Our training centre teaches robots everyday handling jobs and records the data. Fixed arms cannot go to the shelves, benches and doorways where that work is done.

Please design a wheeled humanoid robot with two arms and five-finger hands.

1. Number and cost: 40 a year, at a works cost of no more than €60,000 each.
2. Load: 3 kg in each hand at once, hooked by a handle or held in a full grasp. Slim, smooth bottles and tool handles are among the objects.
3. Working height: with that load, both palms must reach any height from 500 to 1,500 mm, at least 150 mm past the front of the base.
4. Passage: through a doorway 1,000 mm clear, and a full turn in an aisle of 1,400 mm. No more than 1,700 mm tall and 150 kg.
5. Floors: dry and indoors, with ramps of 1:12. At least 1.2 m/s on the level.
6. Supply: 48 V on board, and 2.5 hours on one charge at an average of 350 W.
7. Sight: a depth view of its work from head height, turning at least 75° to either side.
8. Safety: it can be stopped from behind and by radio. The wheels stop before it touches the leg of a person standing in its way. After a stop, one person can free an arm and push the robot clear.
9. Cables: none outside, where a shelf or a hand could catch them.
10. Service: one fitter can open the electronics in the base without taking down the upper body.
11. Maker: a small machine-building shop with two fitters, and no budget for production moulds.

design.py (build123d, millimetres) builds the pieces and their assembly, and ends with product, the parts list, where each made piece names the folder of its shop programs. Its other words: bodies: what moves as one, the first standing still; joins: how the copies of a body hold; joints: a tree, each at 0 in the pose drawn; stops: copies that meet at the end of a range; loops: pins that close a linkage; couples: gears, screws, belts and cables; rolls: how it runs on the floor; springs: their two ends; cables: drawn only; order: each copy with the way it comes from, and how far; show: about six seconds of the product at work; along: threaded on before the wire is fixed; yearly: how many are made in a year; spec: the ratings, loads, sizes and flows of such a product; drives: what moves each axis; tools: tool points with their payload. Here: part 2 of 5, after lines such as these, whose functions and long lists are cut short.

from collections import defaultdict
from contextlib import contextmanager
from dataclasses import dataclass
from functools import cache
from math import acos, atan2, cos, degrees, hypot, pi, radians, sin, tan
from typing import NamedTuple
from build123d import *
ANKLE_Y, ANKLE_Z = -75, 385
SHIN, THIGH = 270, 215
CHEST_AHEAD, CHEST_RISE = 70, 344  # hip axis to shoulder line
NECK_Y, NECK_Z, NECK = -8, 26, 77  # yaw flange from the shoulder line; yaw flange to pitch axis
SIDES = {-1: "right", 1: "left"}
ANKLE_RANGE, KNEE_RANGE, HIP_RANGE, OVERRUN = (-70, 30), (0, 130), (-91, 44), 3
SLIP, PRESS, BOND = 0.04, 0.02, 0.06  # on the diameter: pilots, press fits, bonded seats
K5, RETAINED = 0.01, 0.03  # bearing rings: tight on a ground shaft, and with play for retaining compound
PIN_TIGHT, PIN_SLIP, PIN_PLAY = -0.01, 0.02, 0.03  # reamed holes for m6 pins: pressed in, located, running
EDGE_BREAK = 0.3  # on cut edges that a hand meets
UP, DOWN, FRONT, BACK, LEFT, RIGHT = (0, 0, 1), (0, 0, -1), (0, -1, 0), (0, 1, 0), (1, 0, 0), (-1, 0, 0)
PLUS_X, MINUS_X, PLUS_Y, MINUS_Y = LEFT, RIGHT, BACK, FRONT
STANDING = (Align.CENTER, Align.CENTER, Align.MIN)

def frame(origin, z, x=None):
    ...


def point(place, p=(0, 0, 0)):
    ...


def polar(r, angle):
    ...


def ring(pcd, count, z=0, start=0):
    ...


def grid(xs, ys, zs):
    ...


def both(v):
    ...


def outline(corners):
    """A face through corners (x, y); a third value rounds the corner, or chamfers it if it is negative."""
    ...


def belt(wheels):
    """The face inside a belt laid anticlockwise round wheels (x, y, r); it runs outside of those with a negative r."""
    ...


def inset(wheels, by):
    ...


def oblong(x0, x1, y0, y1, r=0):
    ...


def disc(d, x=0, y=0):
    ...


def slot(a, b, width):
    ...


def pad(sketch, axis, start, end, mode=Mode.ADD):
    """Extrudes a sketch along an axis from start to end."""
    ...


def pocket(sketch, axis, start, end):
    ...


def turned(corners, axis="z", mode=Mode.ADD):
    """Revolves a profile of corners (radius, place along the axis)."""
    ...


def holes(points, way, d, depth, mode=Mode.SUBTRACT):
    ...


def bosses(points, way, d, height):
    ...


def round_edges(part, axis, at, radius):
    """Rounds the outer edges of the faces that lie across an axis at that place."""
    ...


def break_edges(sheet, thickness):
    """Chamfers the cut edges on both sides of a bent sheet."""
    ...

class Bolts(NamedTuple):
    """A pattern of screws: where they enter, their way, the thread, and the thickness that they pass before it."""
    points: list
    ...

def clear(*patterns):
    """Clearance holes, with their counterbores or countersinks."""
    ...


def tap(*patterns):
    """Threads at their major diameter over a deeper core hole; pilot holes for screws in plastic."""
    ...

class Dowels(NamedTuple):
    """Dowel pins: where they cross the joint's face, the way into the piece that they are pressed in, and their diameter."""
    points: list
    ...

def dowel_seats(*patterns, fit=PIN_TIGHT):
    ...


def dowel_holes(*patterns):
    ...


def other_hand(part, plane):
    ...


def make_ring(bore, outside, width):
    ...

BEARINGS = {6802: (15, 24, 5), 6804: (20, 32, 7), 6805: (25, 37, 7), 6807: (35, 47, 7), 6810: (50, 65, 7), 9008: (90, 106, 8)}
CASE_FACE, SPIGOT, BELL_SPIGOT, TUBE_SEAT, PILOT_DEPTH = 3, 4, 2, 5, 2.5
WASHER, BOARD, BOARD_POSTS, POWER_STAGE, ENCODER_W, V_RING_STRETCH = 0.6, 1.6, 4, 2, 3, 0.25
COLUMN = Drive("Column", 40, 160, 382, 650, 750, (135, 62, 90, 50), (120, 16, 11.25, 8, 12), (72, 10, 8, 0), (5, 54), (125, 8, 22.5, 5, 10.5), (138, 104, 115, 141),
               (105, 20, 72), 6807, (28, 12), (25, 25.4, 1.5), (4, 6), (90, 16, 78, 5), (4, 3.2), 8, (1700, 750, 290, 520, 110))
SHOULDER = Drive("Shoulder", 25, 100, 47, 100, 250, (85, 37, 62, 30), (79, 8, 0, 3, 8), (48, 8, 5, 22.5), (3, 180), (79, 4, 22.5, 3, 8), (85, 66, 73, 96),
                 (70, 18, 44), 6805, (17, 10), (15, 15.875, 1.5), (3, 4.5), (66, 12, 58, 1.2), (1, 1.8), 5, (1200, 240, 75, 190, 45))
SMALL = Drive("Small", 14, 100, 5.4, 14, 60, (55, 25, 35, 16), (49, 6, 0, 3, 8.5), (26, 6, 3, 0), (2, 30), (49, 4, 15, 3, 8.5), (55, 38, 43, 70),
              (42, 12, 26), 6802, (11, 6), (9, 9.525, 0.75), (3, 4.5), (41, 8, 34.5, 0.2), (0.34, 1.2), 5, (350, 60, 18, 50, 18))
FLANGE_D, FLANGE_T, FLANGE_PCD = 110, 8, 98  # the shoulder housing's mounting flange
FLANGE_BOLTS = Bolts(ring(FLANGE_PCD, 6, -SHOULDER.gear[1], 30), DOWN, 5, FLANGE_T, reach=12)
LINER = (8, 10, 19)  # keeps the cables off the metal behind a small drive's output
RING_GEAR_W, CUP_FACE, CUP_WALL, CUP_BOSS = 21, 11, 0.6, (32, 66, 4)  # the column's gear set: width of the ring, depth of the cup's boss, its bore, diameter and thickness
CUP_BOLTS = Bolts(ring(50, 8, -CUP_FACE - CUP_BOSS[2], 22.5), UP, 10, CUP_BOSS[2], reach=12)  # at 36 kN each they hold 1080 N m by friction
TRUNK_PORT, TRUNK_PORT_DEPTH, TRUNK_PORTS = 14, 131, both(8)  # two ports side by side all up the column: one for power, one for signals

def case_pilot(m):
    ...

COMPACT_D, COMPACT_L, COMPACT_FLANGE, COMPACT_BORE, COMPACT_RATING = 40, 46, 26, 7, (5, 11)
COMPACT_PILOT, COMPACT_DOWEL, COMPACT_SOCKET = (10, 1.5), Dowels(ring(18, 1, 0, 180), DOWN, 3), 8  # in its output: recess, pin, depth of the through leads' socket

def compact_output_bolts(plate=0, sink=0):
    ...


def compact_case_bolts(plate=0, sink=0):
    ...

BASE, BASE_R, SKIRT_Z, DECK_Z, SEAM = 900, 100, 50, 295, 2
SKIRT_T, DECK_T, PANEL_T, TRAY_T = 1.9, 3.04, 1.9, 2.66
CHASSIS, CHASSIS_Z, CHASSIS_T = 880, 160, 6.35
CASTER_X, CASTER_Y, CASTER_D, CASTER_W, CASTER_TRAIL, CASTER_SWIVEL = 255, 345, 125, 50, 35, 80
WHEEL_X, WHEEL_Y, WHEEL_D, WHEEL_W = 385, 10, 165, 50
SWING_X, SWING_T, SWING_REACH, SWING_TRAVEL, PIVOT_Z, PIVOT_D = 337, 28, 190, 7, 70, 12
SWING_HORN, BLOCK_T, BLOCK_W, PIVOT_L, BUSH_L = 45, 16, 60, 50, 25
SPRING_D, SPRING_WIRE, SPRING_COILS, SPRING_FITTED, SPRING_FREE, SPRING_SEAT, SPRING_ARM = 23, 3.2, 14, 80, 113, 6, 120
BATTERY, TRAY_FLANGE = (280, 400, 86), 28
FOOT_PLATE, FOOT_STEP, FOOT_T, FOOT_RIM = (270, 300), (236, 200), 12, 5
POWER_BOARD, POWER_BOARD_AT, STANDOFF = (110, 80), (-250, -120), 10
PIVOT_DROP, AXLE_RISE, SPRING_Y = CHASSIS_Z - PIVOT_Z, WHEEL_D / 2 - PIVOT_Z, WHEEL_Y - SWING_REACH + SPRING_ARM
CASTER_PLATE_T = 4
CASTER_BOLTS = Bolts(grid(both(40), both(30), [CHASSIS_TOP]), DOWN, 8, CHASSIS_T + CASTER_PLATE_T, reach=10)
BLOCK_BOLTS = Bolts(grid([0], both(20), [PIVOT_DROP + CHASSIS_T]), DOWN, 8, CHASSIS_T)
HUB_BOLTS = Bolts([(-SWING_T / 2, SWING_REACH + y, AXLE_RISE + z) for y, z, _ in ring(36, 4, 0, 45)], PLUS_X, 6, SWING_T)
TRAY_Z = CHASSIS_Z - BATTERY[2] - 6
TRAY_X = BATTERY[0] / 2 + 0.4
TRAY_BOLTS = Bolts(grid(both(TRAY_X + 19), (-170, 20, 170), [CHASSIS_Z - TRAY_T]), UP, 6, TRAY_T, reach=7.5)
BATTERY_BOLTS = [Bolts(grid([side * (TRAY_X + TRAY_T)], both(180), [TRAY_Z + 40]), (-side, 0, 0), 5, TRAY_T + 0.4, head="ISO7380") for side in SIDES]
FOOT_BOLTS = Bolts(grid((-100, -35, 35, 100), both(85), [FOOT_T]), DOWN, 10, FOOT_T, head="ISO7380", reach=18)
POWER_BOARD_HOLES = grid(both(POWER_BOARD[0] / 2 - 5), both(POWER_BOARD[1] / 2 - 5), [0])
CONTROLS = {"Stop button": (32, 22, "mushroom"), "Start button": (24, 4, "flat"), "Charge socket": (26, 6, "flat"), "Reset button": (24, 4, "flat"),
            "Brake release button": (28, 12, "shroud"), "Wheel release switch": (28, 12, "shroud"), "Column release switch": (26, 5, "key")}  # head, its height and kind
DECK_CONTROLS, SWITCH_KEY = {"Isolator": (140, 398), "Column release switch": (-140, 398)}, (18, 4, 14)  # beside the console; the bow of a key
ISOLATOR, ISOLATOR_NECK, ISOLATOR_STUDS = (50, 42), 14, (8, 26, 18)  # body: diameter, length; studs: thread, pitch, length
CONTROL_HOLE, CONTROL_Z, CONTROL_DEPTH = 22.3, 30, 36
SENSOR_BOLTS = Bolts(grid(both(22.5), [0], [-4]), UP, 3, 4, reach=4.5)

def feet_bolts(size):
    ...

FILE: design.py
def key_bow(foot):
    w, t, h = SWITCH_KEY
    pad(outline([(-w / 2, foot), (w / 2, foot), (w / 2, foot + h, 5), (-w / 2, foot + h, 5)]), "y", *both(t / 2))


def make_control(name):
    """A 22 mm panel device (IEC 60947-5-1); z = 0 is the panel's face. In a shroud the button lies 8 mm deep, where only a fingertip reaches it."""
    head, height, kind = CONTROLS[name]
    r = head / 2
    crown = {"mushroom": [(13, 0), (13, 3), (11, 3), (11, height - 10), (r, height - 10), (r, height, 6), (0, height)],
             "shroud": [(r, 0), (r, height, 1), (r - 3, height), (r - 5, height - 8), (0, height - 8)]}.get(kind, [(13, 0), (13, 3), (r - 3, 3), (r - 3, height, 0.8), (0, height)])
    with BuildPart() as control:
        turned([(0, -CONTROL_DEPTH), (11, -CONTROL_DEPTH), (11, 0), *crown])
        if kind == "key":
            key_bow(height)
    return control.part


def make_isolator():
    """Hangs under the deck by its threaded neck, with z = 0 at its shoulder; a rib parts its two studs."""
    (d, length), (stud, pitch, reach) = ISOLATOR, ISOLATOR_STUDS
    with BuildPart() as isolator:
        turned([(0, -length), (d / 2, -length, 3), (d / 2, 0, 2), (11, 0), (11, ISOLATOR_NECK, -0.5), (0, ISOLATOR_NECK)])
        key_bow(ISOLATOR_NECK)
        bosses(grid(both(pitch / 2), [0], [-length]), DOWN, stud, reach)
        pad(oblong(-1, 1, -18, 18), "z", -length - reach, -length)
    return isolator.part


def make_control_nut():
    return make_ring(22, 27, 5)


def make_electric(size):
    """A bought unit on two feet, with its terminals on top."""
    w, d, h = size
    with BuildPart() as unit:
        pad(oblong(*both(w / 2), *both(d / 2), 3), "z", 0, h)
        pad(oblong(-9, 9, *both(d / 2 + 12), 2), "z", 0, 3)
        for y in both(d / 2 - 8):
            pad(oblong(*both(w / 2 - 4), y - 5, y + 5), "z", h, h + 6)
        clear(feet_bolts(size))
    return unit.part


def make_power_board():
    with BuildPart() as board:
        pad(oblong(*both(POWER_BOARD[0] / 2), *both(POWER_BOARD[1] / 2)), "z", 0, BOARD)
        holes(POWER_BOARD_HOLES, UP, 3.2, BOARD)
    return board.part


def make_spacer():
    return make_ring(3.2, 6, STANDOFF)


def make_battery():
    w, d, h = BATTERY
    with BuildPart() as battery:
        pad(oblong(*both(w / 2), TRAY_Z, TRAY_Z + h, 5), "y", *both(d / 2))
        pad(oblong(-30, 30, -d / 2 - 12, -d / 2), "z", TRAY_Z + h - 26, TRAY_Z + h - 4)
        tap(*BATTERY_BOLTS)
    return battery.part


TRAY_L, TRAY_BEND = BATTERY[1] - 10, 3


def make_battery_tray():
    x, t, r = TRAY_X, TRAY_T, TRAY_BEND
    half = [(x + t, TRAY_Z - t, r + t), (x + t, CHASSIS_Z - t, r), (x + TRAY_FLANGE, CHASSIS_Z - t), (x + TRAY_FLANGE, CHASSIS_Z), (x, CHASSIS_Z, r + t), (x, TRAY_Z, r)]
    with BuildPart() as tray:
        pad(outline([*half, *((-x, *rest) for x, *rest in reversed(half))]), "y", *both(TRAY_L / 2))
        break_edges(tray, TRAY_T)
        clear(TRAY_BOLTS, *BATTERY_BOLTS)
    return tray.part


def make_pivot_block():
    """The blind bores of a pair shut the pin in."""
    with BuildPart() as block:
        pad(belt([(0, 0, 16), (BLOCK_W / 2, PIVOT_DROP - 25, 0), (BLOCK_W / 2, PIVOT_DROP, 0), (-BLOCK_W / 2, PIVOT_DROP, 0), (-BLOCK_W / 2, PIVOT_DROP - 25, 0)]),
            "x", *both(BLOCK_T / 2))
        pocket(disc(PIVOT_D + SLIP), "x", (BLOCK_T + SWING_T - PIVOT_L) / 2 - 0.3, BLOCK_T / 2)
        tap(BLOCK_BOLTS)
    return block.part


SPRING_FLOOR = PIVOT_DROP - SPRING_FITTED
HORN_TOP = (PIVOT_DROP - SWING_HORN * sin(radians(SWING_TRAVEL))) / cos(radians(SWING_TRAVEL))
BUSH_D = 14


def make_swing_arm():
    """Its two horns meet the chassis at the ends of its travel; the spring stands in a seat on its back."""
    top, hub = SPRING_FLOOR + SPRING_SEAT, 30
    with BuildPart() as arm:
        pad(outline([(-20, -18, 16), (SWING_REACH + hub, -18, hub), (SWING_REACH + hub, AXLE_RISE + hub, hub), (SWING_REACH - 20, AXLE_RISE + hub, 25), (SWING_REACH - 45, top, 12),
                     (SWING_HORN + 15, top, 20), (SWING_HORN, HORN_TOP), (-SWING_HORN, HORN_TOP), (-SWING_HORN, HORN_TOP - 14, 8)]), "x", *both(SWING_T / 2))
        pocket(disc(BUSH_D), "x", *both(SWING_T / 2))
        pocket(disc(12.5, SWING_REACH, AXLE_RISE), "x", *both(SWING_T / 2))
        pocket(disc(44, 4, 46), "x", *both(SWING_T / 2))
        clear(HUB_BOLTS)
        holes([(0, SPRING_ARM, top)], DOWN, SPRING_D + 2, SPRING_SEAT)
    return arm.part


def make_wheel_spring():
    """Drawn as the tube that its coils fill when it is fitted"""
    return make_ring(SPRING_D - 2 * SPRING_WIRE, SPRING_D, SPRING_FITTED)


def make_spring_guide():
    with BuildPart() as guide:
        turned([(0, 0), (8, 0, -0.3), (8, -6), (7.5, -20), (6.5, -45, -1.5), (0, -45)])
        tap(Bolts([(0, 0, 0)], DOWN, 6, 0, reach=10))
    return guide.part


HUB_FACE = WHEEL_X - SWING_X - SWING_T / 2  # from the wheel's middle to the face that is screwed to the arm
HUB_THREADS = Bolts([(x, y, -HUB_FACE) for x, y, _ in ring(36, 4, 0, 45)], UP, 6, 0)


def make_hub_stator():
    with BuildPart() as stator:
        turned([(0, -HUB_FACE), (25, -HUB_FACE), (25, -16), (52, -16), (52, 16), (0, 16)])
        tap(HUB_THREADS)
    return stator.part


def tyre(r, w, rim):
    """Corners of a wheel's side, tread with two grooves, and other side."""
    half = [(rim - 8, w / 2 - 3), (rim - 6, w / 2), (rim, w / 2), (rim + 1, w / 2 - 1.5), (rim + 3, w / 2), (r, w / 2, 12), (r, 9), (r - 2, 8.5), (r - 2, 6.5), (r, 6)]
    return [*((x, -z, *rest) for x, z, *rest in half), *reversed(half)]


def make_hub_wheel():
    with BuildPart() as wheel:
        turned([(25.05, -16.05), (25.05, 3 - WHEEL_W / 2), *tyre(WHEEL_D / 2, WHEEL_W, 62), (0, WHEEL_W / 2 - 3), (0, 16.05), (52.5, 16.05), (52.5, -16.05)])
    return wheel.part


CASTER_RACE = CHASSIS_Z - 12


def make_caster_plate():
    with BuildPart() as plate:
        pad(oblong(-51, 51, -41, 41, 10), "z", CHASSIS_Z - CASTER_PLATE_T, CHASSIS_Z)
        turned([(0, CHASSIS_Z - CASTER_PLATE_T), (34, CHASSIS_Z - CASTER_PLATE_T), (34, CASTER_RACE), (15, CASTER_RACE), (15, CASTER_RACE - 6), (24, CASTER_RACE - 6), (24, CASTER_RACE - 10), (0, CASTER_RACE - 10)])
        clear(CASTER_BOLTS)
    return plate.part


def make_caster_fork():
    top, leg = CASTER_RACE - 0.05, CASTER_W / 2 + 0.2
    with BuildPart() as fork:
        turned([(15.05, top), (38, top), (38, top - 14), (0, top - 14), (0, top - 10), (24.05, top - 10), (24.05, top - 5.9), (15.05, top - 5.9)])
        for x in (-leg - 4, leg):
            pad(belt([(-CASTER_TRAIL, CASTER_D / 2, 12), (22, top - 14, 0), (22, top - 10, 0), (-22, top - 10, 0)]), "x", x, x + 4)
        bosses([(-leg, -CASTER_TRAIL, CASTER_D / 2)], PLUS_X, 12, 2 * leg)
    return fork.part


def make_caster_wheel():
    with BuildPart() as wheel:
        turned([(6.05, -CASTER_W / 2), (14, -CASTER_W / 2), (16, 3 - CASTER_W / 2), *tyre(CASTER_D / 2, CASTER_W, 44), (16, CASTER_W / 2 - 3), (14, CASTER_W / 2), (6.05, CASTER_W / 2)])
    return wheel.part


# ---------------------------------------------------------------- Column
# Its links are drawn with x along the link, y to the front and z across the robot.
DRUM_HALF, RING_T, RING_R, CHEEK_GAP, CHEEK_T = 69, 12, 70, 1, 40
RING_OUT = DRUM_HALF + RING_T
CHEEK_IN = RING_OUT + CHEEK_GAP
CHEEK_FLOOR, CHEEK_WALL, COVER_INSET, COVER_T, CHEEK_EDGE = 9, 8, 6, 3.04, 4
COVER_Z = CHEEK_T - COVER_T
SHIN_R, SHIN_WAIST, SHIN_HOLLOW = 72, 12, 90
FORK_R, FORK_AHEAD, FORK_TOP, FORK_DEPTH, FORK_CAP = 66, 8, 157, 68, 22
CAP_D, CAP_FACE_D, CAP_HOLE = 78, 60, 62
WEB_T, SHIN_WEB, THIGH_WEB, BRIDGE_X, BRIDGE_W = 12, 106, 110, 80, 64
IDLER, STUB_BORE, STUB_FLANGE, STOP_R, STOP_GROOVE = 6810, 40, (84, 4), 47, (17.4, 7.6)
ROLLER, ROLLER_SEAT, ROLLER_SHOULDERS = 9008, -8.5, (93.5, 101)  # the output bearing, the depth of its seat, and the shoulders of its two rings
BUFFER = (12.6, 17, 6)  # polyurethane, stretched over the head of each stop screw
SHIM = (5.2, 10, 0.5)  # chosen at assembly, so that the thigh's webs stand as high as its drives
ANKLE_FOOT = ANKLE_Z - DECK_Z - FOOT_T
COLUMN_DRIVE = Pos(0, 0, DRUM_HALF + CASE_FACE)
TRUNK_X = DRUM_HALF + CASE_FACE - TRUNK_PORT_DEPTH

SHIN_OUTLINE = [(0, 0, SHIN_R), (SHIN, 0, SHIN_R), (SHIN / 2, SHIN_WAIST + SHIN_HOLLOW, -SHIN_HOLLOW)]
THIGH_OUTLINE = [(0, 0, RING_R), (THIGH, 0, RING_R), (THIGH - 19, 80, 8), (85, 112, -56)]
FORK_FRONT = FORK_AHEAD + FORK_R
FORK_BACK = FORK_FRONT - FORK_DEPTH
SHIN_WEBS = [Pos(SHIN / 2, -5) * Rot(X=-90), Pos(SHIN / 2, -56) * Rot(X=90)]
THIGH_WEBS = [Pos(138, 63) * Rot(Z=17) * Rot(X=-90), Pos(THIGH / 2, -62) * Rot(X=90) * Rot(Z=180)]
BRIDGE = Pos(BRIDGE_X, FORK_FRONT - FORK_DEPTH / 2) * Rot(Z=90) * Rot(X=90)

HUB_SPAN = CHEEK_IN - DRUM_HALF - CASE_FACE
CHEEK_OUTPUT_BOLTS = COLUMN.output_bolts(CHEEK_FLOOR)._replace(reach=12)
GEAR_BOLTS = COLUMN.case_bolts(RING_T, 8)  # through cheek, sleeve and ring gear into the motor housing
STUB_BOLTS = Bolts(ring(COLUMN.output[0], 5, CHEEK_FLOOR + STUB_FLANGE[1], 18), DOWN, 5, STUB_FLANGE[1], reach=8)
JACK_BOLTS = Bolts(ring(COLUMN.output[0], 2, CHEEK_FLOOR + STUB_FLANGE[1], 0), DOWN, 5, 0)  # two of the stub's screws, turned in here, draw it out
# Two heads share what drive and weight give together, 1000 N m: 10.6 kN each, 290 MPa in shear
STOP_BOLTS = Bolts(grid([0], both(STOP_R), [0]), UP, 8, 0, reach=10)
SHIN_COVER_BOLTS = Bolts([(x, -14, CHEEK_T) for x in (66, SHIN - 66)], DOWN, 3, COVER_T, head="ISO10642", reach=7)
FORK_COVER_BOLTS = Bolts([(64, FORK_FRONT - 22, CHEEK_T), (FORK_TOP - 13, FORK_FRONT - 20, CHEEK_T)], DOWN, 3, COVER_T, head="ISO10642", reach=7)
BRACKET_BOLTS = {side: Bolts(grid([-ANKLE_FOOT - FOOT_T], (*both(inner), *both(47)), [side * (DRUM_HALF + RING_T / 2)]), PLUS_X, 8, FOOT_T, 8.5, reach=13)
                 for side, inner in ((-1, 10), (1, 27))}  # they pass between the screws of the bell (-1) and of the gear (1)
LEG_BOLTS = Bolts(grid([FORK_TOP + 10], (FORK_BACK + 12, FORK_FRONT - 12), [14]), MINUS_X, 8, 10, reach=15)
LEG_PORTS = [(FORK_TOP, FORK_FRONT - FORK_DEPTH / 2 + y, 17) for y in TRUNK_PORTS]
LEG_DOWELS = Dowels([(FORK_TOP, FORK_FRONT - FORK_DEPTH / 2 + y, 5) for y in both(13.5)], MINUS_X, 4)
LEG_SEAM = (2, 0.6)  # its place along the leg, and its depth


def web_bolts(span, pitch, size, plate, sink=0):
    """Screws into both ends of a web, which is drawn with y across the robot."""
    return [Bolts(grid(both(pitch / 2), [side * (span / 2 + plate)], [0]), (0, -side, 0), size, plate, sink) for side in SIDES]


SHIN_WEB_BOLTS = web_bolts(2 * CHEEK_IN, 80, 6, CHEEK_FLOOR)
THIGH_WEB_BOLTS = web_bolts(2 * DRUM_HALF, 70, 5, RING_T, 5.5)
BRIDGE_BOLTS = web_bolts(2 * CHEEK_IN, 30, 6, CHEEK_FLOOR)


def web(length, span, bolts, seam=False, shim=0):
    with BuildPart() as piece:
        pad(oblong(*both(length / 2), -span / 2, span / 2 - shim), "z", *both(WEB_T / 2))
        pocket(oblong(*both(length / 2 - 8), *both(span / 2 - 20), 10), "z", -WEB_T / 2, WEB_T / 2 - 4)
        if seam:
            pocket(oblong(-1.5, 1.5, *both(span / 2)), "z", WEB_T / 2 - 1, WEB_T / 2)
        tap(*bolts)
    return piece.part


def make_shin_web():
    return web(SHIN_WEB, 2 * CHEEK_IN, SHIN_WEB_BOLTS, True)


def make_thigh_web():
    return web(THIGH_WEB, 2 * DRUM_HALF, THIGH_WEB_BOLTS, True, SHIM[2])


def make_web_shim():
    return make_ring(*SHIM)


def make_fork_bridge():
    return web(BRIDGE_W, 2 * CHEEK_IN, BRIDGE_BOLTS)


def make_foot_plate():
    with BuildPart() as plate:
        pad(oblong(*both(FOOT_PLATE[0] / 2), *both(FOOT_PLATE[1] / 2), 6), "z", 0, FOOT_RIM)
        pad(oblong(*both(FOOT_STEP[0] / 2), *both(FOOT_STEP[1] / 2), 18), "z", FOOT_RIM, FOOT_T)
        pocket(slot(*((TRUNK_X + 2, y) for y in TRUNK_PORTS), 20), "z", 0, FOOT_T)
        clear(FOOT_BOLTS, *(b.moved(frame((0, 0, ANKLE_Z - DECK_Z), LEFT, UP)) for b in BRACKET_BOLTS.values()))
    return plate.part


def drive_seat(at):
    """In a ring cheek: the screws of a column drive's gear, and the recess that centres the cheek on the output bearing and shuts its outer ring in."""
    _, outside, width = BEARINGS[ROLLER]
    pocket(at * disc(ROLLER_SHOULDERS[1]), "z", DRUM_HALF, RING_OUT)
    pocket(at * disc(outside + 2 * SLIP), "z", DRUM_HALF, DRUM_HALF + CASE_FACE + ROLLER_SEAT + width + 0.05)
    clear(GEAR_BOLTS.moved(at * COLUMN_DRIVE))


def idler_seat(at, turns):
    """In a ring cheek: the spigot and screws for a drive's bell, the idler bearing's seat, and the grooves for the stop screws' heads."""
    (_, seat, width), (start, end) = BEARINGS[IDLER], (turns[0] - OVERRUN, turns[1] + OVERRUN)
    pad(at * disc(COLUMN.housing[2] - 3 * SLIP), "z", -DRUM_HALF, BELL_SPIGOT - DRUM_HALF)
    pocket(at * disc(COLUMN.housing[2] - 10), "z", -DRUM_HALF - 2, BELL_SPIGOT - DRUM_HALF)
    pocket(at * disc(seat - 4), "z", -RING_OUT, -DRUM_HALF)
    pocket(at * disc(seat + RETAINED), "z", -RING_OUT, width - RING_OUT)
    with BuildSketch(mode=Mode.PRIVATE) as groove:
        for head in both(90):
            SlotArc(Edge.make_three_point_arc(*(polar(STOP_R, head + a) for a in (start, (start + end) / 2, end))), STOP_GROOVE[0])
    pocket(at * groove.sketch, "z", -RING_OUT, STOP_GROOVE[1] - RING_OUT)
    clear(COLUMN.bell_bolts(RING_T, 5.5).moved(at * COLUMN_DRIVE))


def bracket_outline():
    return belt([(0, 0, RING_R), (-ANKLE_FOOT, 58, 0), (-ANKLE_FOOT, -58, 0)])


def make_ankle_drive_bracket():
    with BuildPart() as bracket:
        pad(bracket_outline(), "z", DRUM_HALF, RING_OUT)
        drive_seat(Pos())
        tap(BRACKET_BOLTS[1])
    return bracket.part


def make_ankle_idler_bracket():
    with BuildPart() as bracket:
        pad(bracket_outline(), "z", -RING_OUT, -DRUM_HALF)
        idler_seat(Pos(), ANKLE_RANGE)
        tap(BRACKET_BOLTS[-1])
    return bracket.part


def make_thigh_drive_cheek():
    with BuildPart() as cheek:
        pad(belt(THIGH_OUTLINE), "z", DRUM_HALF, RING_OUT)
        drive_seat(Pos())
        drive_seat(Pos(THIGH, 0))
        pocket(oblong(76, THIGH - 76, -46, 38, 12), "z", DRUM_HALF, RING_OUT - 4)
        clear(*(b.moved(p) for b in THIGH_WEB_BOLTS for p in THIGH_WEBS))
    return cheek.part


def make_thigh_idler_cheek():
    with BuildPart() as cheek:
        pad(belt(THIGH_OUTLINE), "z", -RING_OUT, -DRUM_HALF)
        idler_seat(Pos(), (-KNEE_RANGE[1], -KNEE_RANGE[0]))
        idler_seat(Pos(THIGH, 0), HIP_RANGE)
        pocket(oblong(76, THIGH - 76, -46, 38, 12), "z", 4 - RING_OUT, -DRUM_HALF)
        clear(*(b.moved(p) for b in THIGH_WEB_BOLTS for p in THIGH_WEBS))
    return cheek.part


def cheek_hub(x):
    """In an outer cheek's floor: takes either the drive's hub and dowel, or the idler's stub and the stop screws."""
    at = Pos(x, 0)
    pocket(disc(BEARINGS[IDLER][0], x), "z", 0, CHEEK_FLOOR)
    clear(CHEEK_OUTPUT_BOLTS.moved(at))
    tap(STUB_BOLTS.moved(at), STOP_BOLTS.moved(at))
    holes(COLUMN.output_dowel.moved(at).points, UP, COLUMN.pin[0] + PIN_SLIP, CHEEK_FLOOR)


def make_shin_cheek():
    """The same piece left and right, turned end over end."""
    with BuildPart() as cheek:
        pad(belt(SHIN_OUTLINE), "z", 0, CHEEK_T)
        round_edges(cheek, Axis.Z, CHEEK_T, CHEEK_EDGE)
        pocket(belt(inset(SHIN_OUTLINE, COVER_INSET)), "z", COVER_Z, CHEEK_T)
        pocket(belt(inset(SHIN_OUTLINE, CHEEK_WALL)), "z", CHEEK_FLOOR, COVER_Z)
        bosses(SHIN_COVER_BOLTS.at(COVER_T), DOWN, 12, COVER_Z - CHEEK_FLOOR)
        cheek_hub(0)
        cheek_hub(SHIN)
        clear(*(b.moved(Pos(0, 0, -CHEEK_IN) * p) for b in SHIN_WEB_BOLTS for p in SHIN_WEBS))
        tap(SHIN_COVER_BOLTS)
        holes([(x, y, CHEEK_T / 2) for x, y in [polar(SHIN_R, 128)]], (*polar(1, 308), 0), 8.5, CHEEK_WALL + 1)
        holes([(SHIN - x, y, CHEEK_T / 2) for x, y in [polar(SHIN_R, 128)]], (*polar(1, 232), 0), 8.5, CHEEK_WALL + 1)
    return cheek.part


def make_shin_cover():
    with BuildPart() as cover:
        pad(belt(inset(SHIN_OUTLINE, COVER_INSET + 0.3)), "z", COVER_Z, CHEEK_T)
        holes([(x, 0, CHEEK_T) for x in (0, SHIN)], DOWN, CAP_HOLE, COVER_T)
        clear(SHIN_COVER_BOLTS)
    return cover.part


def fork_outline(by, top, corner):
    return belt([(0, FORK_AHEAD, FORK_R - by), (92, FORK_BACK - 30, -30 - by), (top - corner, FORK_BACK + by + corner, corner), (top - corner, FORK_FRONT - by - corner, corner)])


def plain_fork_leg():
    """The left leg, before its seam is engraved."""
    with BuildPart() as leg:
        pad(fork_outline(0, FORK_TOP, 6), "z", 0, CHEEK_T)
        round_edges(leg, Axis.Z, CHEEK_T, CHEEK_EDGE)
        pocket(fork_outline(COVER_INSET, FORK_TOP - COVER_INSET, 7), "z", COVER_Z, CHEEK_T)
        pocket(fork_outline(CHEEK_WALL, FORK_TOP - FORK_CAP, 7), "z", CHEEK_FLOOR, COVER_Z)
        pocket(disc(20, 0, 5.5 - STOP_R), "z", CHEEK_FLOOR, COVER_Z)  # clears the tip of the rear stop screw
        bosses(FORK_COVER_BOLTS.at(COVER_T)[:1], DOWN, 8.5, COVER_Z - CHEEK_FLOOR)
        cheek_hub(0)
        clear(*(b.moved(Pos(0, 0, -CHEEK_IN) * BRIDGE) for b in BRIDGE_BOLTS))
        tap(FORK_COVER_BOLTS, LEG_BOLTS)
        holes(LEG_PORTS, MINUS_X, TRUNK_PORT, FORK_CAP + 1)
        dowel_seats(LEG_DOWELS)
    return leg.part


def make_left_fork_leg():
    with BuildPart() as leg:
        add(plain_fork_leg())
        pocket(outline([(LEG_SEAM[0] + x * LEG_SEAM[1], FORK_FRONT + y * LEG_SEAM[1]) for x, y in ((0, -1), (2, 1), (-2, 1))]), "z", 0, CHEEK_T)
    return leg.part


def make_right_fork_leg():
    return other_hand(make_left_fork_leg(), Plane.XY)


def make_left_fork_cover():
    with BuildPart() as cover:
        pad(fork_outline(COVER_INSET + 0.3, FORK_TOP - COVER_INSET - 0.3, 6.7), "z", COVER_Z, CHEEK_T)
        holes([(0, 0, CHEEK_T)], DOWN, CAP_HOLE, COVER_T)
        clear(FORK_COVER_BOLTS)
    return cover.part


def make_right_fork_cover():
    return other_hand(make_left_fork_cover(), Plane.XY)


def make_column_cap():
    r, face, plug = CAP_D / 2, CAP_FACE_D / 2, CAP_HOLE / 2 - 0.15
    with BuildPart() as cap:
        turned([(0, 4), (face, 4, -0.8), (face, 2.5), (r, 2.5, -1), (r, 0), (plug, 0), (plug, -4, -0.5), (0, -4)])
    return cap.part

def make_column_hub():
    """A column drive's output flange. It runs in the crossed roller bearing, and has a pilot in the gear's cup and one in the outer cheek, which its dowel sets."""
    pilot, seat, shoulder = (COLUMN.gear[3] - SLIP) / 2, (BEARINGS[ROLLER][0] - RETAINED) / 2, ROLLER_SHOULDERS[0] / 2
    nose, boss, tube, bore, deep = (CUP_BOSS[0] - SLIP) / 2, CUP_BOSS[1] / 2, (COLUMN.tube[0] + BOND) / 2, COLUMN.tube_bore / 2, COLUMN.flange_depth
    with BuildPart() as hub:
        turned([(bore, HUB_SPAN + 4), (pilot, HUB_SPAN + 4, -0.5), (pilot, HUB_SPAN), (seat, HUB_SPAN, -0.5), (seat, ROLLER_SEAT), (shoulder, ROLLER_SEAT), (shoulder, 1 - CUP_FACE),
                (boss + 1, 1 - CUP_FACE), (boss, -CUP_FACE), (nose, -CUP_FACE), (nose, -deep, -0.5), (tube, -deep, -0.5), (tube, -TUBE_SEAT), (bore, -TUBE_SEAT)])
        tap(CHEEK_OUTPUT_BOLTS.moved(Pos(0, 0, HUB_SPAN)), CUP_BOLTS)
        dowel_seats(COLUMN.output_dowel.moved(Pos(0, 0, HUB_SPAN)))
    return hub.part


def make_bearing_spacer():
    """Lies on the hub, between the output bearing's inner ring and the outer cheek."""
    (bore, _, width), r = BEARINGS[ROLLER], ROLLER_SHOULDERS[0] / 2
    start, end = ROLLER_SEAT + width, HUB_SPAN - 0.05
    with BuildPart() as spacer:
        turned([(bore / 2 + 0.05, start, -0.3), (r, start), (r + 2, start + 2), (r + 2, end, -0.3), (bore / 2 + 0.05, end, -0.3)])
    return spacer.part


def make_idler_stub():
    """Slides in the idler bearing, which is the joint's floating one."""
    (bore, _, width), (flange, t) = BEARINGS[IDLER], STUB_FLANGE
    tip, seat = -CHEEK_GAP - width - 1, (bore - RETAINED) / 2
    with BuildPart() as stub:
        turned([(STUB_BORE / 2, tip, -1), (seat, tip, -0.8), (seat, CHEEK_FLOOR), (flange / 2, CHEEK_FLOOR, -0.5), (flange / 2, CHEEK_FLOOR + t, -0.5), (STUB_BORE / 2, CHEEK_FLOOR + t, -2)])
        clear(STUB_BOLTS)
        tap(JACK_BOLTS._replace(reach=t))
    return stub.part


DRUM_GROOVES = [(-18, 2, 0.8), (-32, 2, 0.8)]  # from, width, depth


def ring_grooves(r, grooves):
    """Square grooves with their edges broken."""
    for start, width, depth in grooves:
        flank = [(r - depth, 0), (r - EDGE_BREAK, 0), (r + EDGE_BREAK, 2 * EDGE_BREAK)]
        turned([*((x, start - out) for x, out in flank), *((x, start + width + out) for x, out in reversed(flank))], mode=Mode.SUBTRACT)


def make_drum_sleeve():
    """The gear's housing: it holds the output bearing, clears the cup, and is centred on the ring gear."""
    r, bore, end = COLUMN.housing[0] / 2, COLUMN.gear[0] / 2 + SLIP, -COLUMN.gear[1]
    race, shoulder, room = (BEARINGS[ROLLER][1] + RETAINED) / 2, ROLLER_SHOULDERS[1] / 2, COLUMN.cup + 2.5
    with BuildPart() as sleeve:
        turned([(race, -CASE_FACE, -0.4), (r, -CASE_FACE, -1), (r, end + 0.2, -0.3), (bore, end + 0.2, -0.3), (bore, end + RING_GEAR_W), (room, end + RING_GEAR_W),
                (room, ROLLER_SEAT - 4), (shoulder, ROLLER_SEAT - 4), (shoulder, ROLLER_SEAT), (race, ROLLER_SEAT)])
        ring_grooves(r, DRUM_GROOVES)
        clear(COLUMN.case_bolts())
    return sleeve.part


# ---------------------------------------------------------------- Torso, drawn from the middle of the shoulder line
FLOOR_Z, FLOOR_T, SIDE_X, SIDE_T, SIDE_R = FORK_TOP - CHEST_RISE, 10, CHEEK_IN + CHEEK_T, 12, 60
SIDE_FOOT = -32
BACK_Y, BACK_T, BACK_Z, SHELF_T = 50, 10, -130, 8
SHELF_Z = NECK_Z - CASE_FACE
PITCH_FACE = SIDE_X + SHOULDER.gear[1] + FLANGE_T
CHEST_T, CHEST_SEAM_X, CHEST_LINE_Z, GROOVE, COLLAR_X, COLLAR_D = 3, 70, -43, 1.2, 174, 150
# Each shell is bonded from six panels that fit the resin printer; in one piece of filament it would warp and show its layers
FLANK_LINE_Z, PLATE_EDGE = -88, {-1: 50, 1: 40}
PLATE_LINE_Z = {-1: CHEST_LINE_Z, 1: FLANK_LINE_Z}
# Lugs inside the wall lie across each joint, and a tapered peg in each sets one panel flush with the next: in front (-1) and behind (1)
LUG, PEG = (12, 16), (6, 3)  # diameter, length
PLATE_LUGS = {way: grid(both(45), [y], [PLATE_LINE_Z[way]]) for way, y in ((-1, -126), (1, 104))}
FLANK_LUGS = {-1: [(92, -108, FLANK_LINE_Z), (156, -29, FLANK_LINE_Z)], 1: [(94, 98, FLANK_LINE_Z), (158, 30, FLANK_LINE_Z)]}
SEAM_LUGS = {way: [(CHEST_SEAM_X, y, z) for y, z in places] for way, places in ((-1, ((-106, -174), (-118, -109), (-123, -69), (-98, 46))), (1, ((86, -174), (99, -109), (104, -69), (91, 48))))}
BACK_CONTROLS = {"Reset button": -36, "Stop button": 0}  # x, on the back at shoulder height
ARM_RELEASES, RELEASE_PAD = grid(both(49), [116], [-40]), 36  # each arm's brake release, lower on the back and on its own side
BACK_PANEL_Y, BACK_PANEL_Z, BACK_PANEL = 114, 29, (112, 40)
BREAST_CREASE = ((-131, -14), (-104, 50))  # y, z: the facet above the breastplate's seam
COLLAR_LIP, HUB_X = 132, 183
WELL_W, WELL_FRONT, WELL_BACK, WELL_R = 131, -92, 60, 22
COMPUTER, COMPUTER_Y, TERMINALS, BLOCK_AT = (110, 100, 65), -6, (30, 70, 26), (-72, -6)
HIP_IN_CHEST = frame((0, CHEST_AHEAD, -CHEST_RISE), LEFT, UP)
NECK_DRIVE = Pos(0, NECK_Y, NECK_Z)

# z; x and y of the breastplate's edge; x and y of the crease; x, front and back of the flank; x and y of the back's edge
CHEST_ROWS = [(-239, 50, -84, 72, -76, 104, -10, 54, 66, 72), (-192, 68, -108, 112, -80, 130, -8, 72, 80, 88), (-142, 74, -119, 136, -70, 145, -14, 74, 85, 100),
              (-82, 76, -128, 157, -66, 165, -24, 70, 90, 110), (-32, 76, -132, 162, -68, 171, -36, 66, 90, 114), (8, 76, -127, 162, -66, 172, -38, 64, 90, 112),
              (44, 74, -108, 160, -60, 171, -34, 56, 88, 101), (74, 70, -80, 148, -47, 161, -24, 42, 84, 84), (92, 64, -52, 120, -32, 132, -15, 29, 78, 62),
              (99, 54, -30, 84, -20, 94, -8, 16, 60, 38)]
CHEST_HEM = [(-140, -233), (-80, -229, 40), (-8, -193, 30), (130, -193)]  # y, z of its lower edge

SIDE_BOLTS = Bolts(grid(both(SIDE_X - SIDE_T / 2), (-22, 6, 40), [FLOOR_Z]), UP, 6, FLOOR_T, 6.5)
SIDE_DOWELS = Dowels(grid(both(SIDE_X - SIDE_T / 2), (-8, 52), [FLOOR_Z + FLOOR_T]), UP, 4)
BACK_BOLTS = [Bolts(grid([side * SIDE_X], [BACK_Y + BACK_T / 2], (-118, -90, -62)), (-side, 0, 0), 5, SIDE_T) for side in SIDES]
SHELF_BOLTS = Bolts(grid((-40, 0, 40), [BACK_Y + BACK_T / 2], [SHELF_Z + SHELF_T]), DOWN, 5, SHELF_T, 5.2)
TRAY_NECK_BOLTS = Bolts(grid(both(46), [NECK_Y - 44], [SHELF_Z + SHELF_T + 2]), DOWN, 3, 2, head="ISO7380")
COMPUTER_BOLTS = Bolts(grid(both(40), (COMPUTER_Y - 35, COMPUTER_Y + 35), [FLOOR_Z]), UP, 4, FLOOR_T, 4.4)
TERMINAL_BOLTS = feet_bolts(TERMINALS).moved(Pos(*BLOCK_AT, FLOOR_Z + FLOOR_T))
BACK_SHELL_BOLTS = Bolts(grid(both(50), [125], (-105, 0)), FRONT, 4, 125 - BACK_Y - BACK_T, 125 - BACK_Y - BACK_T - 4)
SHELL_BOLTS = [Bolts(grid(both(140), [-100], [62]), BACK, 3.5, 100, 96, "TAPPING", 12),
               Bolts(grid(both(132), [100], [-110]), FRONT, 3.5, 100, 96, "TAPPING", 12)]


def pitch_drive(side):
    return frame((side * PITCH_FACE, 0, 0), (side, 0, 0), UP)


def leg_bolts(side):
    return LEG_BOLTS._replace(points=[(x, y, side * (z + CHEEK_IN)) for x, y, z in LEG_BOLTS.points]).moved(HIP_IN_CHEST)


FLOOR_PORTS = [point(HIP_IN_CHEST, (x, y, -CHEEK_IN - z)) for x, y, z in LEG_PORTS]
FLOOR_DOWELS = LEG_DOWELS.moved(HIP_IN_CHEST * Pos(0, 0, CHEEK_IN))  # in the driven leg only: the other one floats on its idler


def make_torso_floor():
    with BuildPart() as floor:
        half = [(96, -SIDE_R, 6), (SIDE_X, SIDE_FOOT), (SIDE_X, CHEST_AHEAD - FORK_BACK, 6)]
        pad(outline([*half, *((-x, *rest) for x, *rest in reversed(half))]), "z", FLOOR_Z, FLOOR_Z + FLOOR_T)
        pocket(oblong(-60, 60, COMPUTER_Y - 24, COMPUTER_Y + 24, 12), "z", FLOOR_Z, FLOOR_Z + FLOOR_T)
        holes(FLOOR_PORTS, UP, TRUNK_PORT, FLOOR_T)
        dowel_holes(SIDE_DOWELS, FLOOR_DOWELS)
        clear(SIDE_BOLTS, COMPUTER_BOLTS, *map(leg_bolts, SIDES))
        tap(TERMINAL_BOLTS._replace(reach=FLOOR_T))
    return floor.part


def make_torso_side():
    """Drawn as the left one; the right one is the same, shifted."""
    foot, inner = FLOOR_Z + FLOOR_T, SIDE_X - SIDE_T
    with BuildPart() as side:
        pad(belt([(0, 0, SIDE_R), (SIDE_FOOT, foot, 0), (SIDE_R, foot, 0)]), "x", inner, SIDE_X)
        pocket(disc(SHOULDER.housing[0] + SLIP), "x", inner, SIDE_X)
        pocket(oblong(-20, 36, foot + 26, -66, 14), "x", inner, SIDE_X)
        clear(BACK_BOLTS[1])
        tap(SIDE_BOLTS, FLANGE_BOLTS.moved(pitch_drive(1)))
        dowel_seats(SIDE_DOWELS)
    return side.part


def make_torso_back():
    half = SIDE_X - SIDE_T
    with BuildPart() as back:
        pad(outline([(-half, BACK_Z), (half, BACK_Z), (half, -50), (60, -10, 20), (60, SHELF_Z), (-60, SHELF_Z), (-60, -10, 20), (-half, -50)]), "y", BACK_Y, BACK_Y + BACK_T)
        pocket(oblong(-36, 36, BACK_Z + 18, -8, 14), "y", BACK_Y, BACK_Y + BACK_T)
        tap(*BACK_BOLTS, SHELF_BOLTS, BACK_SHELL_BOLTS)
    return back.part


def make_neck_shelf():
    with BuildPart() as shelf:
        pad(oblong(-51, 51, NECK_Y - 52, BACK_Y + BACK_T + 2, 8), "z", SHELF_Z, SHELF_Z + SHELF_T)
        pocket(disc(case_pilot(SMALL), 0, NECK_Y), "z", SHELF_Z, SHELF_Z + SHELF_T)
        clear(SMALL.case_bolts(SHELF_T, 3.5).moved(NECK_DRIVE), SHELF_BOLTS)
        tap(TRAY_NECK_BOLTS)
    return shelf.part


def make_vision_computer():
    w, d, h = COMPUTER
    foot = FLOOR_Z + FLOOR_T
    with BuildPart() as computer:
        pad(oblong(*both(w / 2), COMPUTER_Y - d / 2, COMPUTER_Y + d / 2, 6), "z", foot, foot + h)
        for x in range(-36, 37, 12):
            pocket(oblong(x - 3, x + 3, COMPUTER_Y - d / 2, COMPUTER_Y + 20), "z", foot + h - 14, foot + h)
        tap(COMPUTER_BOLTS)
    return computer.part


def blend(rows, count):
    """Rows at even steps along their outline, on curves through the given ones that never overshoot them."""
    steps = [hypot(b[0] - a[0], max(abs(v - u) for u, v in zip(a[1:], b[1:]))) for a, b in zip(rows, rows[1:])]
    rates = [[(v - u) / h for u, v in zip(a, b)] for a, b, h in zip(rows, rows[1:], steps)]
    slopes = [rates[0], *([2 * p * q / (p + q) if p * q > 0 else 0 for p, q in zip(a, b)] for a, b in zip(rates, rates[1:])), rates[-1]]
    out = []
    for i in range(count):
        s, k = i * sum(steps) / (count - 1), 0
        while k < len(steps) - 1 and s > steps[k]:
            s, k = s - steps[k], k + 1
        t, h = s / steps[k], steps[k]
        out.append([(1 + 2 * t) * (1 - t) ** 2 * a + t * (1 - t) ** 2 * h * p + t * t * (3 - 2 * t) * b + t * t * (t - 1) * h * q
                    for a, b, p, q in zip(rows[k], rows[k + 1], slopes[k], slopes[k + 1])])
    return out


def chest_corners(row):
    z, breast, front, crease, crease_y, flank, ahead, behind, back, rear = row
    half = [(breast, front), (crease, crease_y), (flank, ahead), (flank, behind), (back, rear)]
    return [Vector(x, y, z) for x, y in half] + [Vector(-x, y, z) for x, y in reversed(half)]


def chest_section(row, below, above, wall):
    """Ten flats with blended corners, each set in by the wall as its lean between the rows below and above asks."""
    corners, n = chest_corners(row), 10
    ways = [(corners[(k + 1) % n] - p).normalized() for k, p in enumerate(corners)]
    rise = [(b - a) / (above[0] - below[0]) for a, b in zip(chest_corners(below), chest_corners(above))]
    sunk = [wall * min(hypot(1, way.cross(rise[k] + rise[(k + 1) % n]).Z / 2), 2.6) for k, way in enumerate(ways)]
    blends = []
    for k, share in enumerate((0.12, 0.16, 0.35, 0.3, 0.3, 0.3, 0.3, 0.35, 0.16, 0.12)):
        p, before, after = corners[k], ways[k - 1], ways[k]
        inward = [Vector(-way.Y, way.X) * depth for way, depth in ((before, sunk[k - 1]), (after, sunk[k]))]
        blends.append((p + (corners[k - 1] - p) * share + inward[0], p + (inward[0] + inward[1]) / (1 + before.dot(after)), p + (corners[(k + 1) % n] - p) * share + inward[1]))
    return Wire([edge for k, blend_points in enumerate(blends) for edge in (Edge.make_bezier(*blend_points), Edge.make_line(blend_points[2], blends[(k + 1) % n][0]))])


@cache
def chest_body(wall):
    """The chest as a solid, wall inside its skin."""
    rows, top = blend(CHEST_ROWS, 16), CHEST_ROWS[-1][0] - wall if wall else 120
    sections = [chest_section(row, rows[max(k - 1, 0)], rows[min(k + 1, len(rows) - 1)], wall) for k, row in enumerate(rows)]
    with BuildPart() as body:
        add(Solid.make_loft(sections))
        pad(outline([*((y, z + wall, *r) for y, z, *r in CHEST_HEM), (130, top), (-140, top)]), "x", -200, 200, Mode.INTERSECT)
        (y0, z0), (y1, z1) = ((y + 1.08 * wall, z) for y, z in BREAST_CREASE)
        pocket(outline([(2 * y0 - y1, 2 * z0 - z1), (y1, z1), (2 * y0 - y1, z1)]), "x", -200, 200)
    return body.part


def well_outline(by):
    return outline([(-WELL_W / 2 + by, WELL_BACK - by, WELL_R - by), (-WELL_W / 2 + by, NECK_Y - 30, 60), (-54 + by, WELL_FRONT + by, WELL_R - by),
                    (54 - by, WELL_FRONT + by, WELL_R - by), (WELL_W / 2 - by, NECK_Y - 30, 60), (WELL_W / 2 - by, WELL_BACK - by, WELL_R - by)])


def both_sides(points):
    return [(side * x, y, z) for side in SIDES for x, y, z in points]


def lugs(points, way):
    """Left standing in a shell's room."""
    holes([Vector(p) - Vector(way) * LUG[1] / 2 for p in points], way, *LUG)


def pegs(points, way, sockets=False):
    if sockets:
        holes(points, way, PEG[0] + 0.1, PEG[1] + 0.5)
    else:
        with Locations(*(frame(p, way) for p in points)):
            Cone(PEG[0] / 2, PEG[0] / 2 - 0.3, PEG[1], align=STANDING)


@cache
def chest_shell():
    """Both shells in one, with the collars for the shoulders and the bosses of all screws."""
    with BuildPart() as room:
        add(chest_body(CHEST_T))
        for b in SHELL_BOLTS:
            holes(b.points, b.way, 12.5, b.thick + 16)
            for x, _, z in b.points:
                pocket(oblong(*sorted((x, x * 1.3)), z - 1.5, z + 1.5), "y", -14, 14)
        holes(BACK_SHELL_BOLTS.points, FRONT, 14, BACK_SHELL_BOLTS.thick)
        for way in both(1):
            lugs(PLATE_LUGS[way] + both_sides(FLANK_LUGS[way]), UP)
            lugs(both_sides(SEAM_LUGS[way]), LEFT)
    with BuildPart() as shell:
        add(chest_body(0))
        for side in SIDES:
            turned([(0, side * 140), (COLLAR_D / 2 - 14, side * 140), (COLLAR_D / 2, side * (COLLAR_X - 14), 8), (COLLAR_D / 2, side * COLLAR_X),
                    (COLLAR_LIP / 2, side * COLLAR_X), (COLLAR_LIP / 2, side * (COLLAR_X + 3)), (COLLAR_LIP / 2 - 7.5, side * (HUB_X - 1)), (0, side * (HUB_X - 1))], "x")
        add(room.part, mode=Mode.SUBTRACT)
        for side in SIDES:
            pocket(disc(FLANGE_D + 2), "x", *sorted((side * 130, side * 190)))
            pocket(oblong(*sorted((side * (CHEEK_IN - 1), side * (SIDE_X + 1))), CHEST_AHEAD - FORK_FRONT - 1, CHEST_AHEAD - FORK_BACK + 1), "z", -240, FLOOR_Z + FLOOR_T)
        pocket(well_outline(0), "z", SHELF_Z, 120)
    return shell.part


@cache
def front_shell():
    with BuildPart() as lines:
        for side in SIDES:
            pad(oblong(side * CHEST_SEAM_X - GROOVE / 2, side * CHEST_SEAM_X + GROOVE / 2, -219, 110), "y", -140, -1)
            pad(outline([(side * x, z) for x, z in ((74, 31), (118, 49), (156, 58), (122, 57), (74, 43))]), "y", -140, -20)
        pad(oblong(*both(CHEST_SEAM_X), CHEST_LINE_Z - GROOVE / 2, CHEST_LINE_Z + GROOVE / 2), "y", -140, -100)
        add(chest_body(1.2), mode=Mode.SUBTRACT)
    with BuildPart() as shell:
        add(chest_shell())
        pad(oblong(-200, 200, -250, 110), "y", -140, 0, Mode.INTERSECT)
        add(lines.part, mode=Mode.SUBTRACT)
        clear(SHELL_BOLTS[0])
        tap(SHELL_BOLTS[1])
    return shell.part


@cache
def back_shell():
    """Its raised panel carries the upper stop button and the reset, and two round pads the arms' brake releases."""
    panel = lambda by: oblong(*both(BACK_PANEL[0] / 2 - by), *(BACK_PANEL_Z + z for z in both(BACK_PANEL[1] / 2 - by)), 12 - by)
    with BuildPart() as shell:
        add(chest_shell())
        pad(oblong(-200, 200, -250, 110), "y", 0, 140, Mode.INTERSECT)
        pad(panel(0), "y", BACK_PANEL_Y - 20, BACK_PANEL_Y)
        pocket(panel(CHEST_T), "y", BACK_PANEL_Y - 30, BACK_PANEL_Y - CHEST_T)
        holes(grid(BACK_CONTROLS.values(), [BACK_PANEL_Y], [BACK_PANEL_Z]), FRONT, CONTROL_HOLE, CHEST_T)
        bosses(ARM_RELEASES, FRONT, RELEASE_PAD, 7)
        holes([(x, y - CHEST_T, z) for x, y, z in ARM_RELEASES], FRONT, RELEASE_PAD - 6, 8)
        holes(ARM_RELEASES, FRONT, CONTROL_HOLE, CHEST_T)
        clear(BACK_SHELL_BOLTS, SHELL_BOLTS[1])
        tap(SHELL_BOLTS[0])
        for half, levels in ((36, range(-172, -123, 12)), (28, range(-80, -7, 12))):  # air in below and out above, for the computer
            for z in levels:
                pocket(oblong(-half, half, z - 2.5, z + 2.5, 2.4), "y", 80, 125)
    return shell.part


def plate_outline(way):
    """Seen from above: the plate between the two seams, to the front (-1) or the back (1)."""
    return oblong(*both(CHEST_SEAM_X), *sorted((way * PLATE_EDGE[way], way * 140)))


def make_chest_plate(way, upper):
    with BuildPart() as plate:
        add(front_shell() if way < 0 else back_shell())
        pad(plate_outline(way), "z", PLATE_LINE_Z[way], 110 if upper else -250, Mode.INTERSECT)
        pegs(PLATE_LUGS[way], UP, sockets=upper)
        for side in SIDES:
            pegs([(side * x, y, z) for x, y, z in SEAM_LUGS[way] if (z > PLATE_LINE_Z[way]) == upper], (-side, 0, 0), sockets=True)
    return plate.part


@cache
def left_flank(way, upper):
    with BuildPart() as flank:
        add(front_shell() if way < 0 else back_shell())
        pad(oblong(0, 200, -150, 150) - plate_outline(way), "z", FLANK_LINE_Z, 110 if upper else -250, Mode.INTERSECT)
        pegs(FLANK_LUGS[way], UP, sockets=upper)
        pegs([p for p in SEAM_LUGS[way] if (p[2] > FLANK_LINE_Z) == upper], RIGHT)
    return flank.part


def make_chest_flank(way, upper, side):
    return left_flank(way, upper) if side > 0 else other_hand(left_flank(way, upper), Plane.YZ)


def make_neck_tray():
    """Lines the well in which the neck turns."""
    floor = SHELF_Z + SHELF_T
    with BuildPart() as tray:
        pad(well_outline(0.4), "z", floor, 110)
        add(chest_body(0), mode=Mode.INTERSECT)
        pocket(well_outline(2.6), "z", floor + 2, 110)
        pocket(disc(case_pilot(SMALL), 0, NECK_Y), "z", floor, floor + 2)
        pocket(oblong(NECK_Y - 8, NECK_Y + 16, NECK_Z + NECK - 11, 110, 3), "x", -WELL_W / 2, -WELL_W / 2 + 6)  # lets the key reach the pitch flange
        clear(TRAY_NECK_BOLTS)
    return tray.part


def make_shoulder_ring():
    """Half of the trim round a shoulder: it comes off with its shell, and slopes away from the cuff of an arm that is drawn in."""
    with BuildPart() as piece:
        turned([(COLLAR_LIP / 2 + 0.1, 0), (COLLAR_D / 2, 0), (COLLAR_D / 2, 1.4), (COLLAR_LIP / 2 + 0.1, 3)])
        pocket(oblong(*both(COLLAR_D), -COLLAR_D, 0.2), "z", 0, 3)
    return piece.part


# ---------------------------------------------------------------- Neck and head; the head is drawn from its pitch axis
NECK_BASE_Z, NECK_BASE_T, NECK_CHEEK_X, NECK_CHEEK_T, NECK_CHEEK_R = 9, 8, -54, 10, 24
NOD_FACE, POST_T, BAR_Z, BAR_T, BAR_X = -30, 8, 101, 12, 78
NECK_D, NECK_FOOT, NECK_TOP = 84, -37, 48
HELMET_T, HELMET_Y, HELMET_WIDE, HELMET_DEEP = 4, 5, 0.96, 1.06
HELMET_ROWS = [(-14, 38), (2, 59), (21, 77), (53, 92), (85, 98), (116, 100), (148, 97), (180, 84), (203, 63), (218, 37), (225, 12)]  # z, radius
JAW_Z, JAW_SLOPE = 22, 0.4
VISOR_W, VISOR_CHIN_W, VISOR_Z, VISOR_CORNER_Z, VISOR_TOP, VISOR_T = 146, 68, 44, 90, 167, 2
VISOR_LEDGE, VISOR_EDGE = 4, 0.5  # the width of the ledge behind the visor, and the round on its rim and on the visor's rear edge
EAR_Y, EAR_Z, EAR_D, EAR_X, EAR_PAD = 28, 107, 66, 87, 68
NAPE_Y = 32  # each half is bonded from three pegged panels that fit the resin printer
TEMPLE_LUGS, JAW_LUG, CROWN_LUG = [(81, -40, EAR_Z), (88, -19, EAR_Z)], (81, NAPE_Y, 59), (49, NAPE_Y, 200)
HELMET_SEAMS = [((-66, EAR_Z), (0, EAR_Z)), ((-54, 92), (-38, 30)), ((3, 88), (-42, 46)), ((14, 78), (-38, 30)), ((-105, VISOR_Z + 1), (-42, VISOR_Z + 1)),
                ((EAR_Y - 4, EAR_Z + 30), (-6, 230))]  # from and to, in (y, z)
NOD_DRIVE = frame((NOD_FACE, 0, 0), RIGHT, UP)
POST_X = NOD_FACE + COMPACT_L
HEAD_CAMERA = Pos(0, -52, BAR_Z + BAR_T)

NECK_CHEEK_BOLTS = Bolts(grid([NECK_CHEEK_X + NECK_CHEEK_T / 2], both(14), [NECK_BASE_Z]), UP, 4, NECK_BASE_T, 4.2)
NECK_CHEEK_DOWELS = Dowels(grid([NECK_CHEEK_X + NECK_CHEEK_T / 2], both(6.5), [NECK_BASE_Z + NECK_BASE_T]), UP, 3)
NOD_BOLTS = compact_output_bolts(NOD_FACE - NECK_CHEEK_X, 10).moved(Pos(0, 0, NECK) * NOD_DRIVE)
POST_BOLTS_HEAD = compact_case_bolts(POST_T, 3.5).moved(NOD_DRIVE)
BAR_BOLTS = Bolts(grid([POST_X + POST_T / 2], (-8, 26), [BAR_Z + BAR_T]), DOWN, 4, BAR_T)
NECK_SLEEVE_BOLTS = Bolts(grid([NECK_D / 2], both(9), [-27]), RIGHT, 3, NECK_D / 2 - POST_X - POST_T, NECK_D / 2 - POST_X - POST_T - 4)
HEAD_CAMERA_BOLTS = SENSOR_BOLTS._replace(points=grid(both(22.5), [0], [-BAR_T]), thick=BAR_T).moved(HEAD_CAMERA)


def helmet_bolts(side):
    return Bolts(grid([side * EAR_X], (EAR_Y - 10, EAR_Y + 10), [EAR_Z]), (-side, 0, 0), 3, EAR_X - BAR_X, 4)


def ear_bolt(side):
    return Bolts([(side * (EAR_X + 7), EAR_Y, EAR_Z)], (-side, 0, 0), 3, EAR_X + 7 - BAR_X, reach=9)


def make_neck_base():
    top = NECK_BASE_Z + NECK_BASE_T
    with BuildPart() as base:
        pad(belt([(0, 0, 30), (NECK_CHEEK_X, NECK_CHEEK_R, 0), (NECK_CHEEK_X, -NECK_CHEEK_R, 0)]), "z", NECK_BASE_Z, top)
        pad(disc(SMALL.gear[2]), "z", 0, NECK_BASE_Z)
        pad(disc(SMALL.gear[3] - SLIP), "z", -2, 0)
        pocket(disc(LINER[1] + 0.1), "z", -2, top)
        clear(SMALL.output_bolts(top, 3), NECK_CHEEK_BOLTS)
        dowel_holes(SMALL.output_dowel, NECK_CHEEK_DOWELS)
    return base.part


def make_neck_cheek():
    foot, inner = NECK_BASE_Z + NECK_BASE_T, NECK_CHEEK_X + NECK_CHEEK_T
    with BuildPart() as cheek:
        pad(belt([(0, NECK, NECK_CHEEK_R), (-NECK_CHEEK_R, foot, 0), (NECK_CHEEK_R, foot, 0)]), "x", NECK_CHEEK_X, inner)
        pad(disc(COMPACT_FLANGE, 0, NECK), "x", inner, NOD_FACE)
        pad(disc(COMPACT_PILOT[0] - SLIP, 0, NECK), "x", NOD_FACE, NOD_FACE + COMPACT_PILOT[1])
        clear(NOD_BOLTS)
        tap(NECK_CHEEK_BOLTS)
        dowel_seats(NECK_CHEEK_DOWELS)
        dowel_holes(COMPACT_DOWEL.moved(Pos(0, 0, NECK) * NOD_DRIVE))
    return cheek.part


def make_head_post():
    with BuildPart() as post:
        pad(outline([(-16, -33, 6), (16, -33, 6), (21, 0, 20), (21, 55, 20), (34, BAR_Z), (-16, BAR_Z), (-21, 0, 20)]), "x", POST_X, POST_X + POST_T)
        pocket(disc(12.5), "x", POST_X, POST_X + POST_T)
        pocket(slot((2, 38), (6, 76), 20), "x", POST_X, POST_X + POST_T)
        clear(POST_BOLTS_HEAD)
        tap(BAR_BOLTS, NECK_SLEEVE_BOLTS)
    return post.part


def make_head_bar():
    half = [(32, -62, 6), (32, EAR_Y - 16, 12), (BAR_X, EAR_Y - 16), (BAR_X, EAR_Y + 16)]
    with BuildPart() as bar:
        pad(outline([*half, *((-x, *rest) for x, *rest in reversed(half))]), "z", BAR_Z, BAR_Z + BAR_T)
        pocket(oblong(-24, 8, -34, 32, 9), "z", BAR_Z, BAR_Z + BAR_T)
        clear(BAR_BOLTS, HEAD_CAMERA_BOLTS)
        tap(*map(helmet_bolts, SIDES), *map(ear_bolt, SIDES))
    return bar.part


def make_neck_sleeve():
    r = NECK_D / 2
    with BuildPart() as sleeve:
        turned([(r - 2.5, NECK_FOOT), (r, NECK_FOOT, -1), (r, NECK_TOP), (r - 2.5, NECK_TOP)])
        pad(disc(NECK_D - 2) & oblong(POST_X + POST_T, r, -15, 15), "z", NECK_FOOT + 3, -21)
        pocket(disc(COMPACT_FLANGE + 2), "x", -r, NOD_FACE)
        clear(NECK_SLEEVE_BOLTS)
    return sleeve.part


@cache
def helmet_body(wall):
    """The head as a solid, wall inside its skin: an egg, a little deeper than wide."""
    side = Edge.make_spline([(0, r, z) for z, r in HELMET_ROWS])
    marks = [side.position_at(k / 19) - side.tangent_at(k / 19).cross(Vector(PLUS_X)) * wall for k in range(20)]
    return Solid.make_loft([Pos(0, HELMET_Y, p.Z) * Wire([Edge.make_spline([(HELMET_WIDE * x, HELMET_DEEP * y) for x, y, _ in ring(2 * p.Y, 16, 0, 135)], periodic=True, parameters=list(range(17)))])
                            for p in marks])


def visor_outline(by):
    half = [(VISOR_CHIN_W / 2 - by / 2, VISOR_Z + by, 8), (VISOR_W / 2 - by, VISOR_CORNER_Z + by / 2, 30), (VISOR_W / 2 - by, VISOR_TOP - 4 - by, 10), (30, VISOR_TOP - by, 200)]
    return outline([*half, *((-x, *rest) for x, *rest in reversed(half))])


@cache
def helmet_half():
    """The left half of the helmet, with its seams and the seat of the visor."""
    with BuildPart() as seat:
        pad(visor_outline(0), "y", -120, 0)
        add(helmet_body(VISOR_T + 0.1), mode=Mode.SUBTRACT)
    with BuildPart() as lines:
        with BuildSketch(mode=Mode.PRIVATE) as seams:
            for a, b in HELMET_SEAMS:
                add(slot(a, b, GROOVE))
        pad(seams.sketch, "x", 24, 110)
        add(helmet_body(1), mode=Mode.SUBTRACT)
    with BuildPart() as room:  # leaves a wall between the skin and the ear's pad
        add(helmet_body(HELMET_T))
        lugs(TEMPLE_LUGS, UP)
        lugs([JAW_LUG, CROWN_LUG], BACK)
        pocket(disc(EAR_PAD + 8, EAR_Y, EAR_Z), "x", EAR_X - 8, 120)
    with BuildPart() as helmet:
        pad(outline([(-120, JAW_Z - 120 * JAW_SLOPE), (120, JAW_Z + 120 * JAW_SLOPE), (120, 240), (-120, 240)]), "x", 0.3, 120)
        add(helmet_body(0), mode=Mode.INTERSECT)
        add(seat.part, mode=Mode.SUBTRACT)
        skin = helmet.faces().filter_by(GeomType.BSPLINE).sort_by(SortBy.AREA)[-1]
        fillet(skin.edges().filter_by_position(Axis.X, 1, VISOR_W).filter_by_position(Axis.Y, -120, -30).filter_by_position(Axis.Z, VISOR_Z - 1, VISOR_TOP + 1), 0.4)
        add(lines.part, mode=Mode.SUBTRACT)
        add(room.part, mode=Mode.SUBTRACT)
        pocket(visor_outline(VISOR_LEDGE), "y", -120, 0)
        ledge = helmet.faces().filter_by(GeomType.BSPLINE).filter_by(lambda face: face.bounding_box().max.Y < -30).sort_by(SortBy.AREA)[-1]
        fillet([edge for edge in ledge.edges() if edge in helmet.edges(Select.LAST) and edge.center().X > 1], VISOR_EDGE)
        pocket(disc(2 * NECK_CHEEK_R + 8), "x", 0, 120)
        pocket(disc(NECK_D + 4), "z", -30, 30)
        pocket(disc(EAR_PAD, EAR_Y, EAR_Z), "x", 0, 120)
    return helmet.part
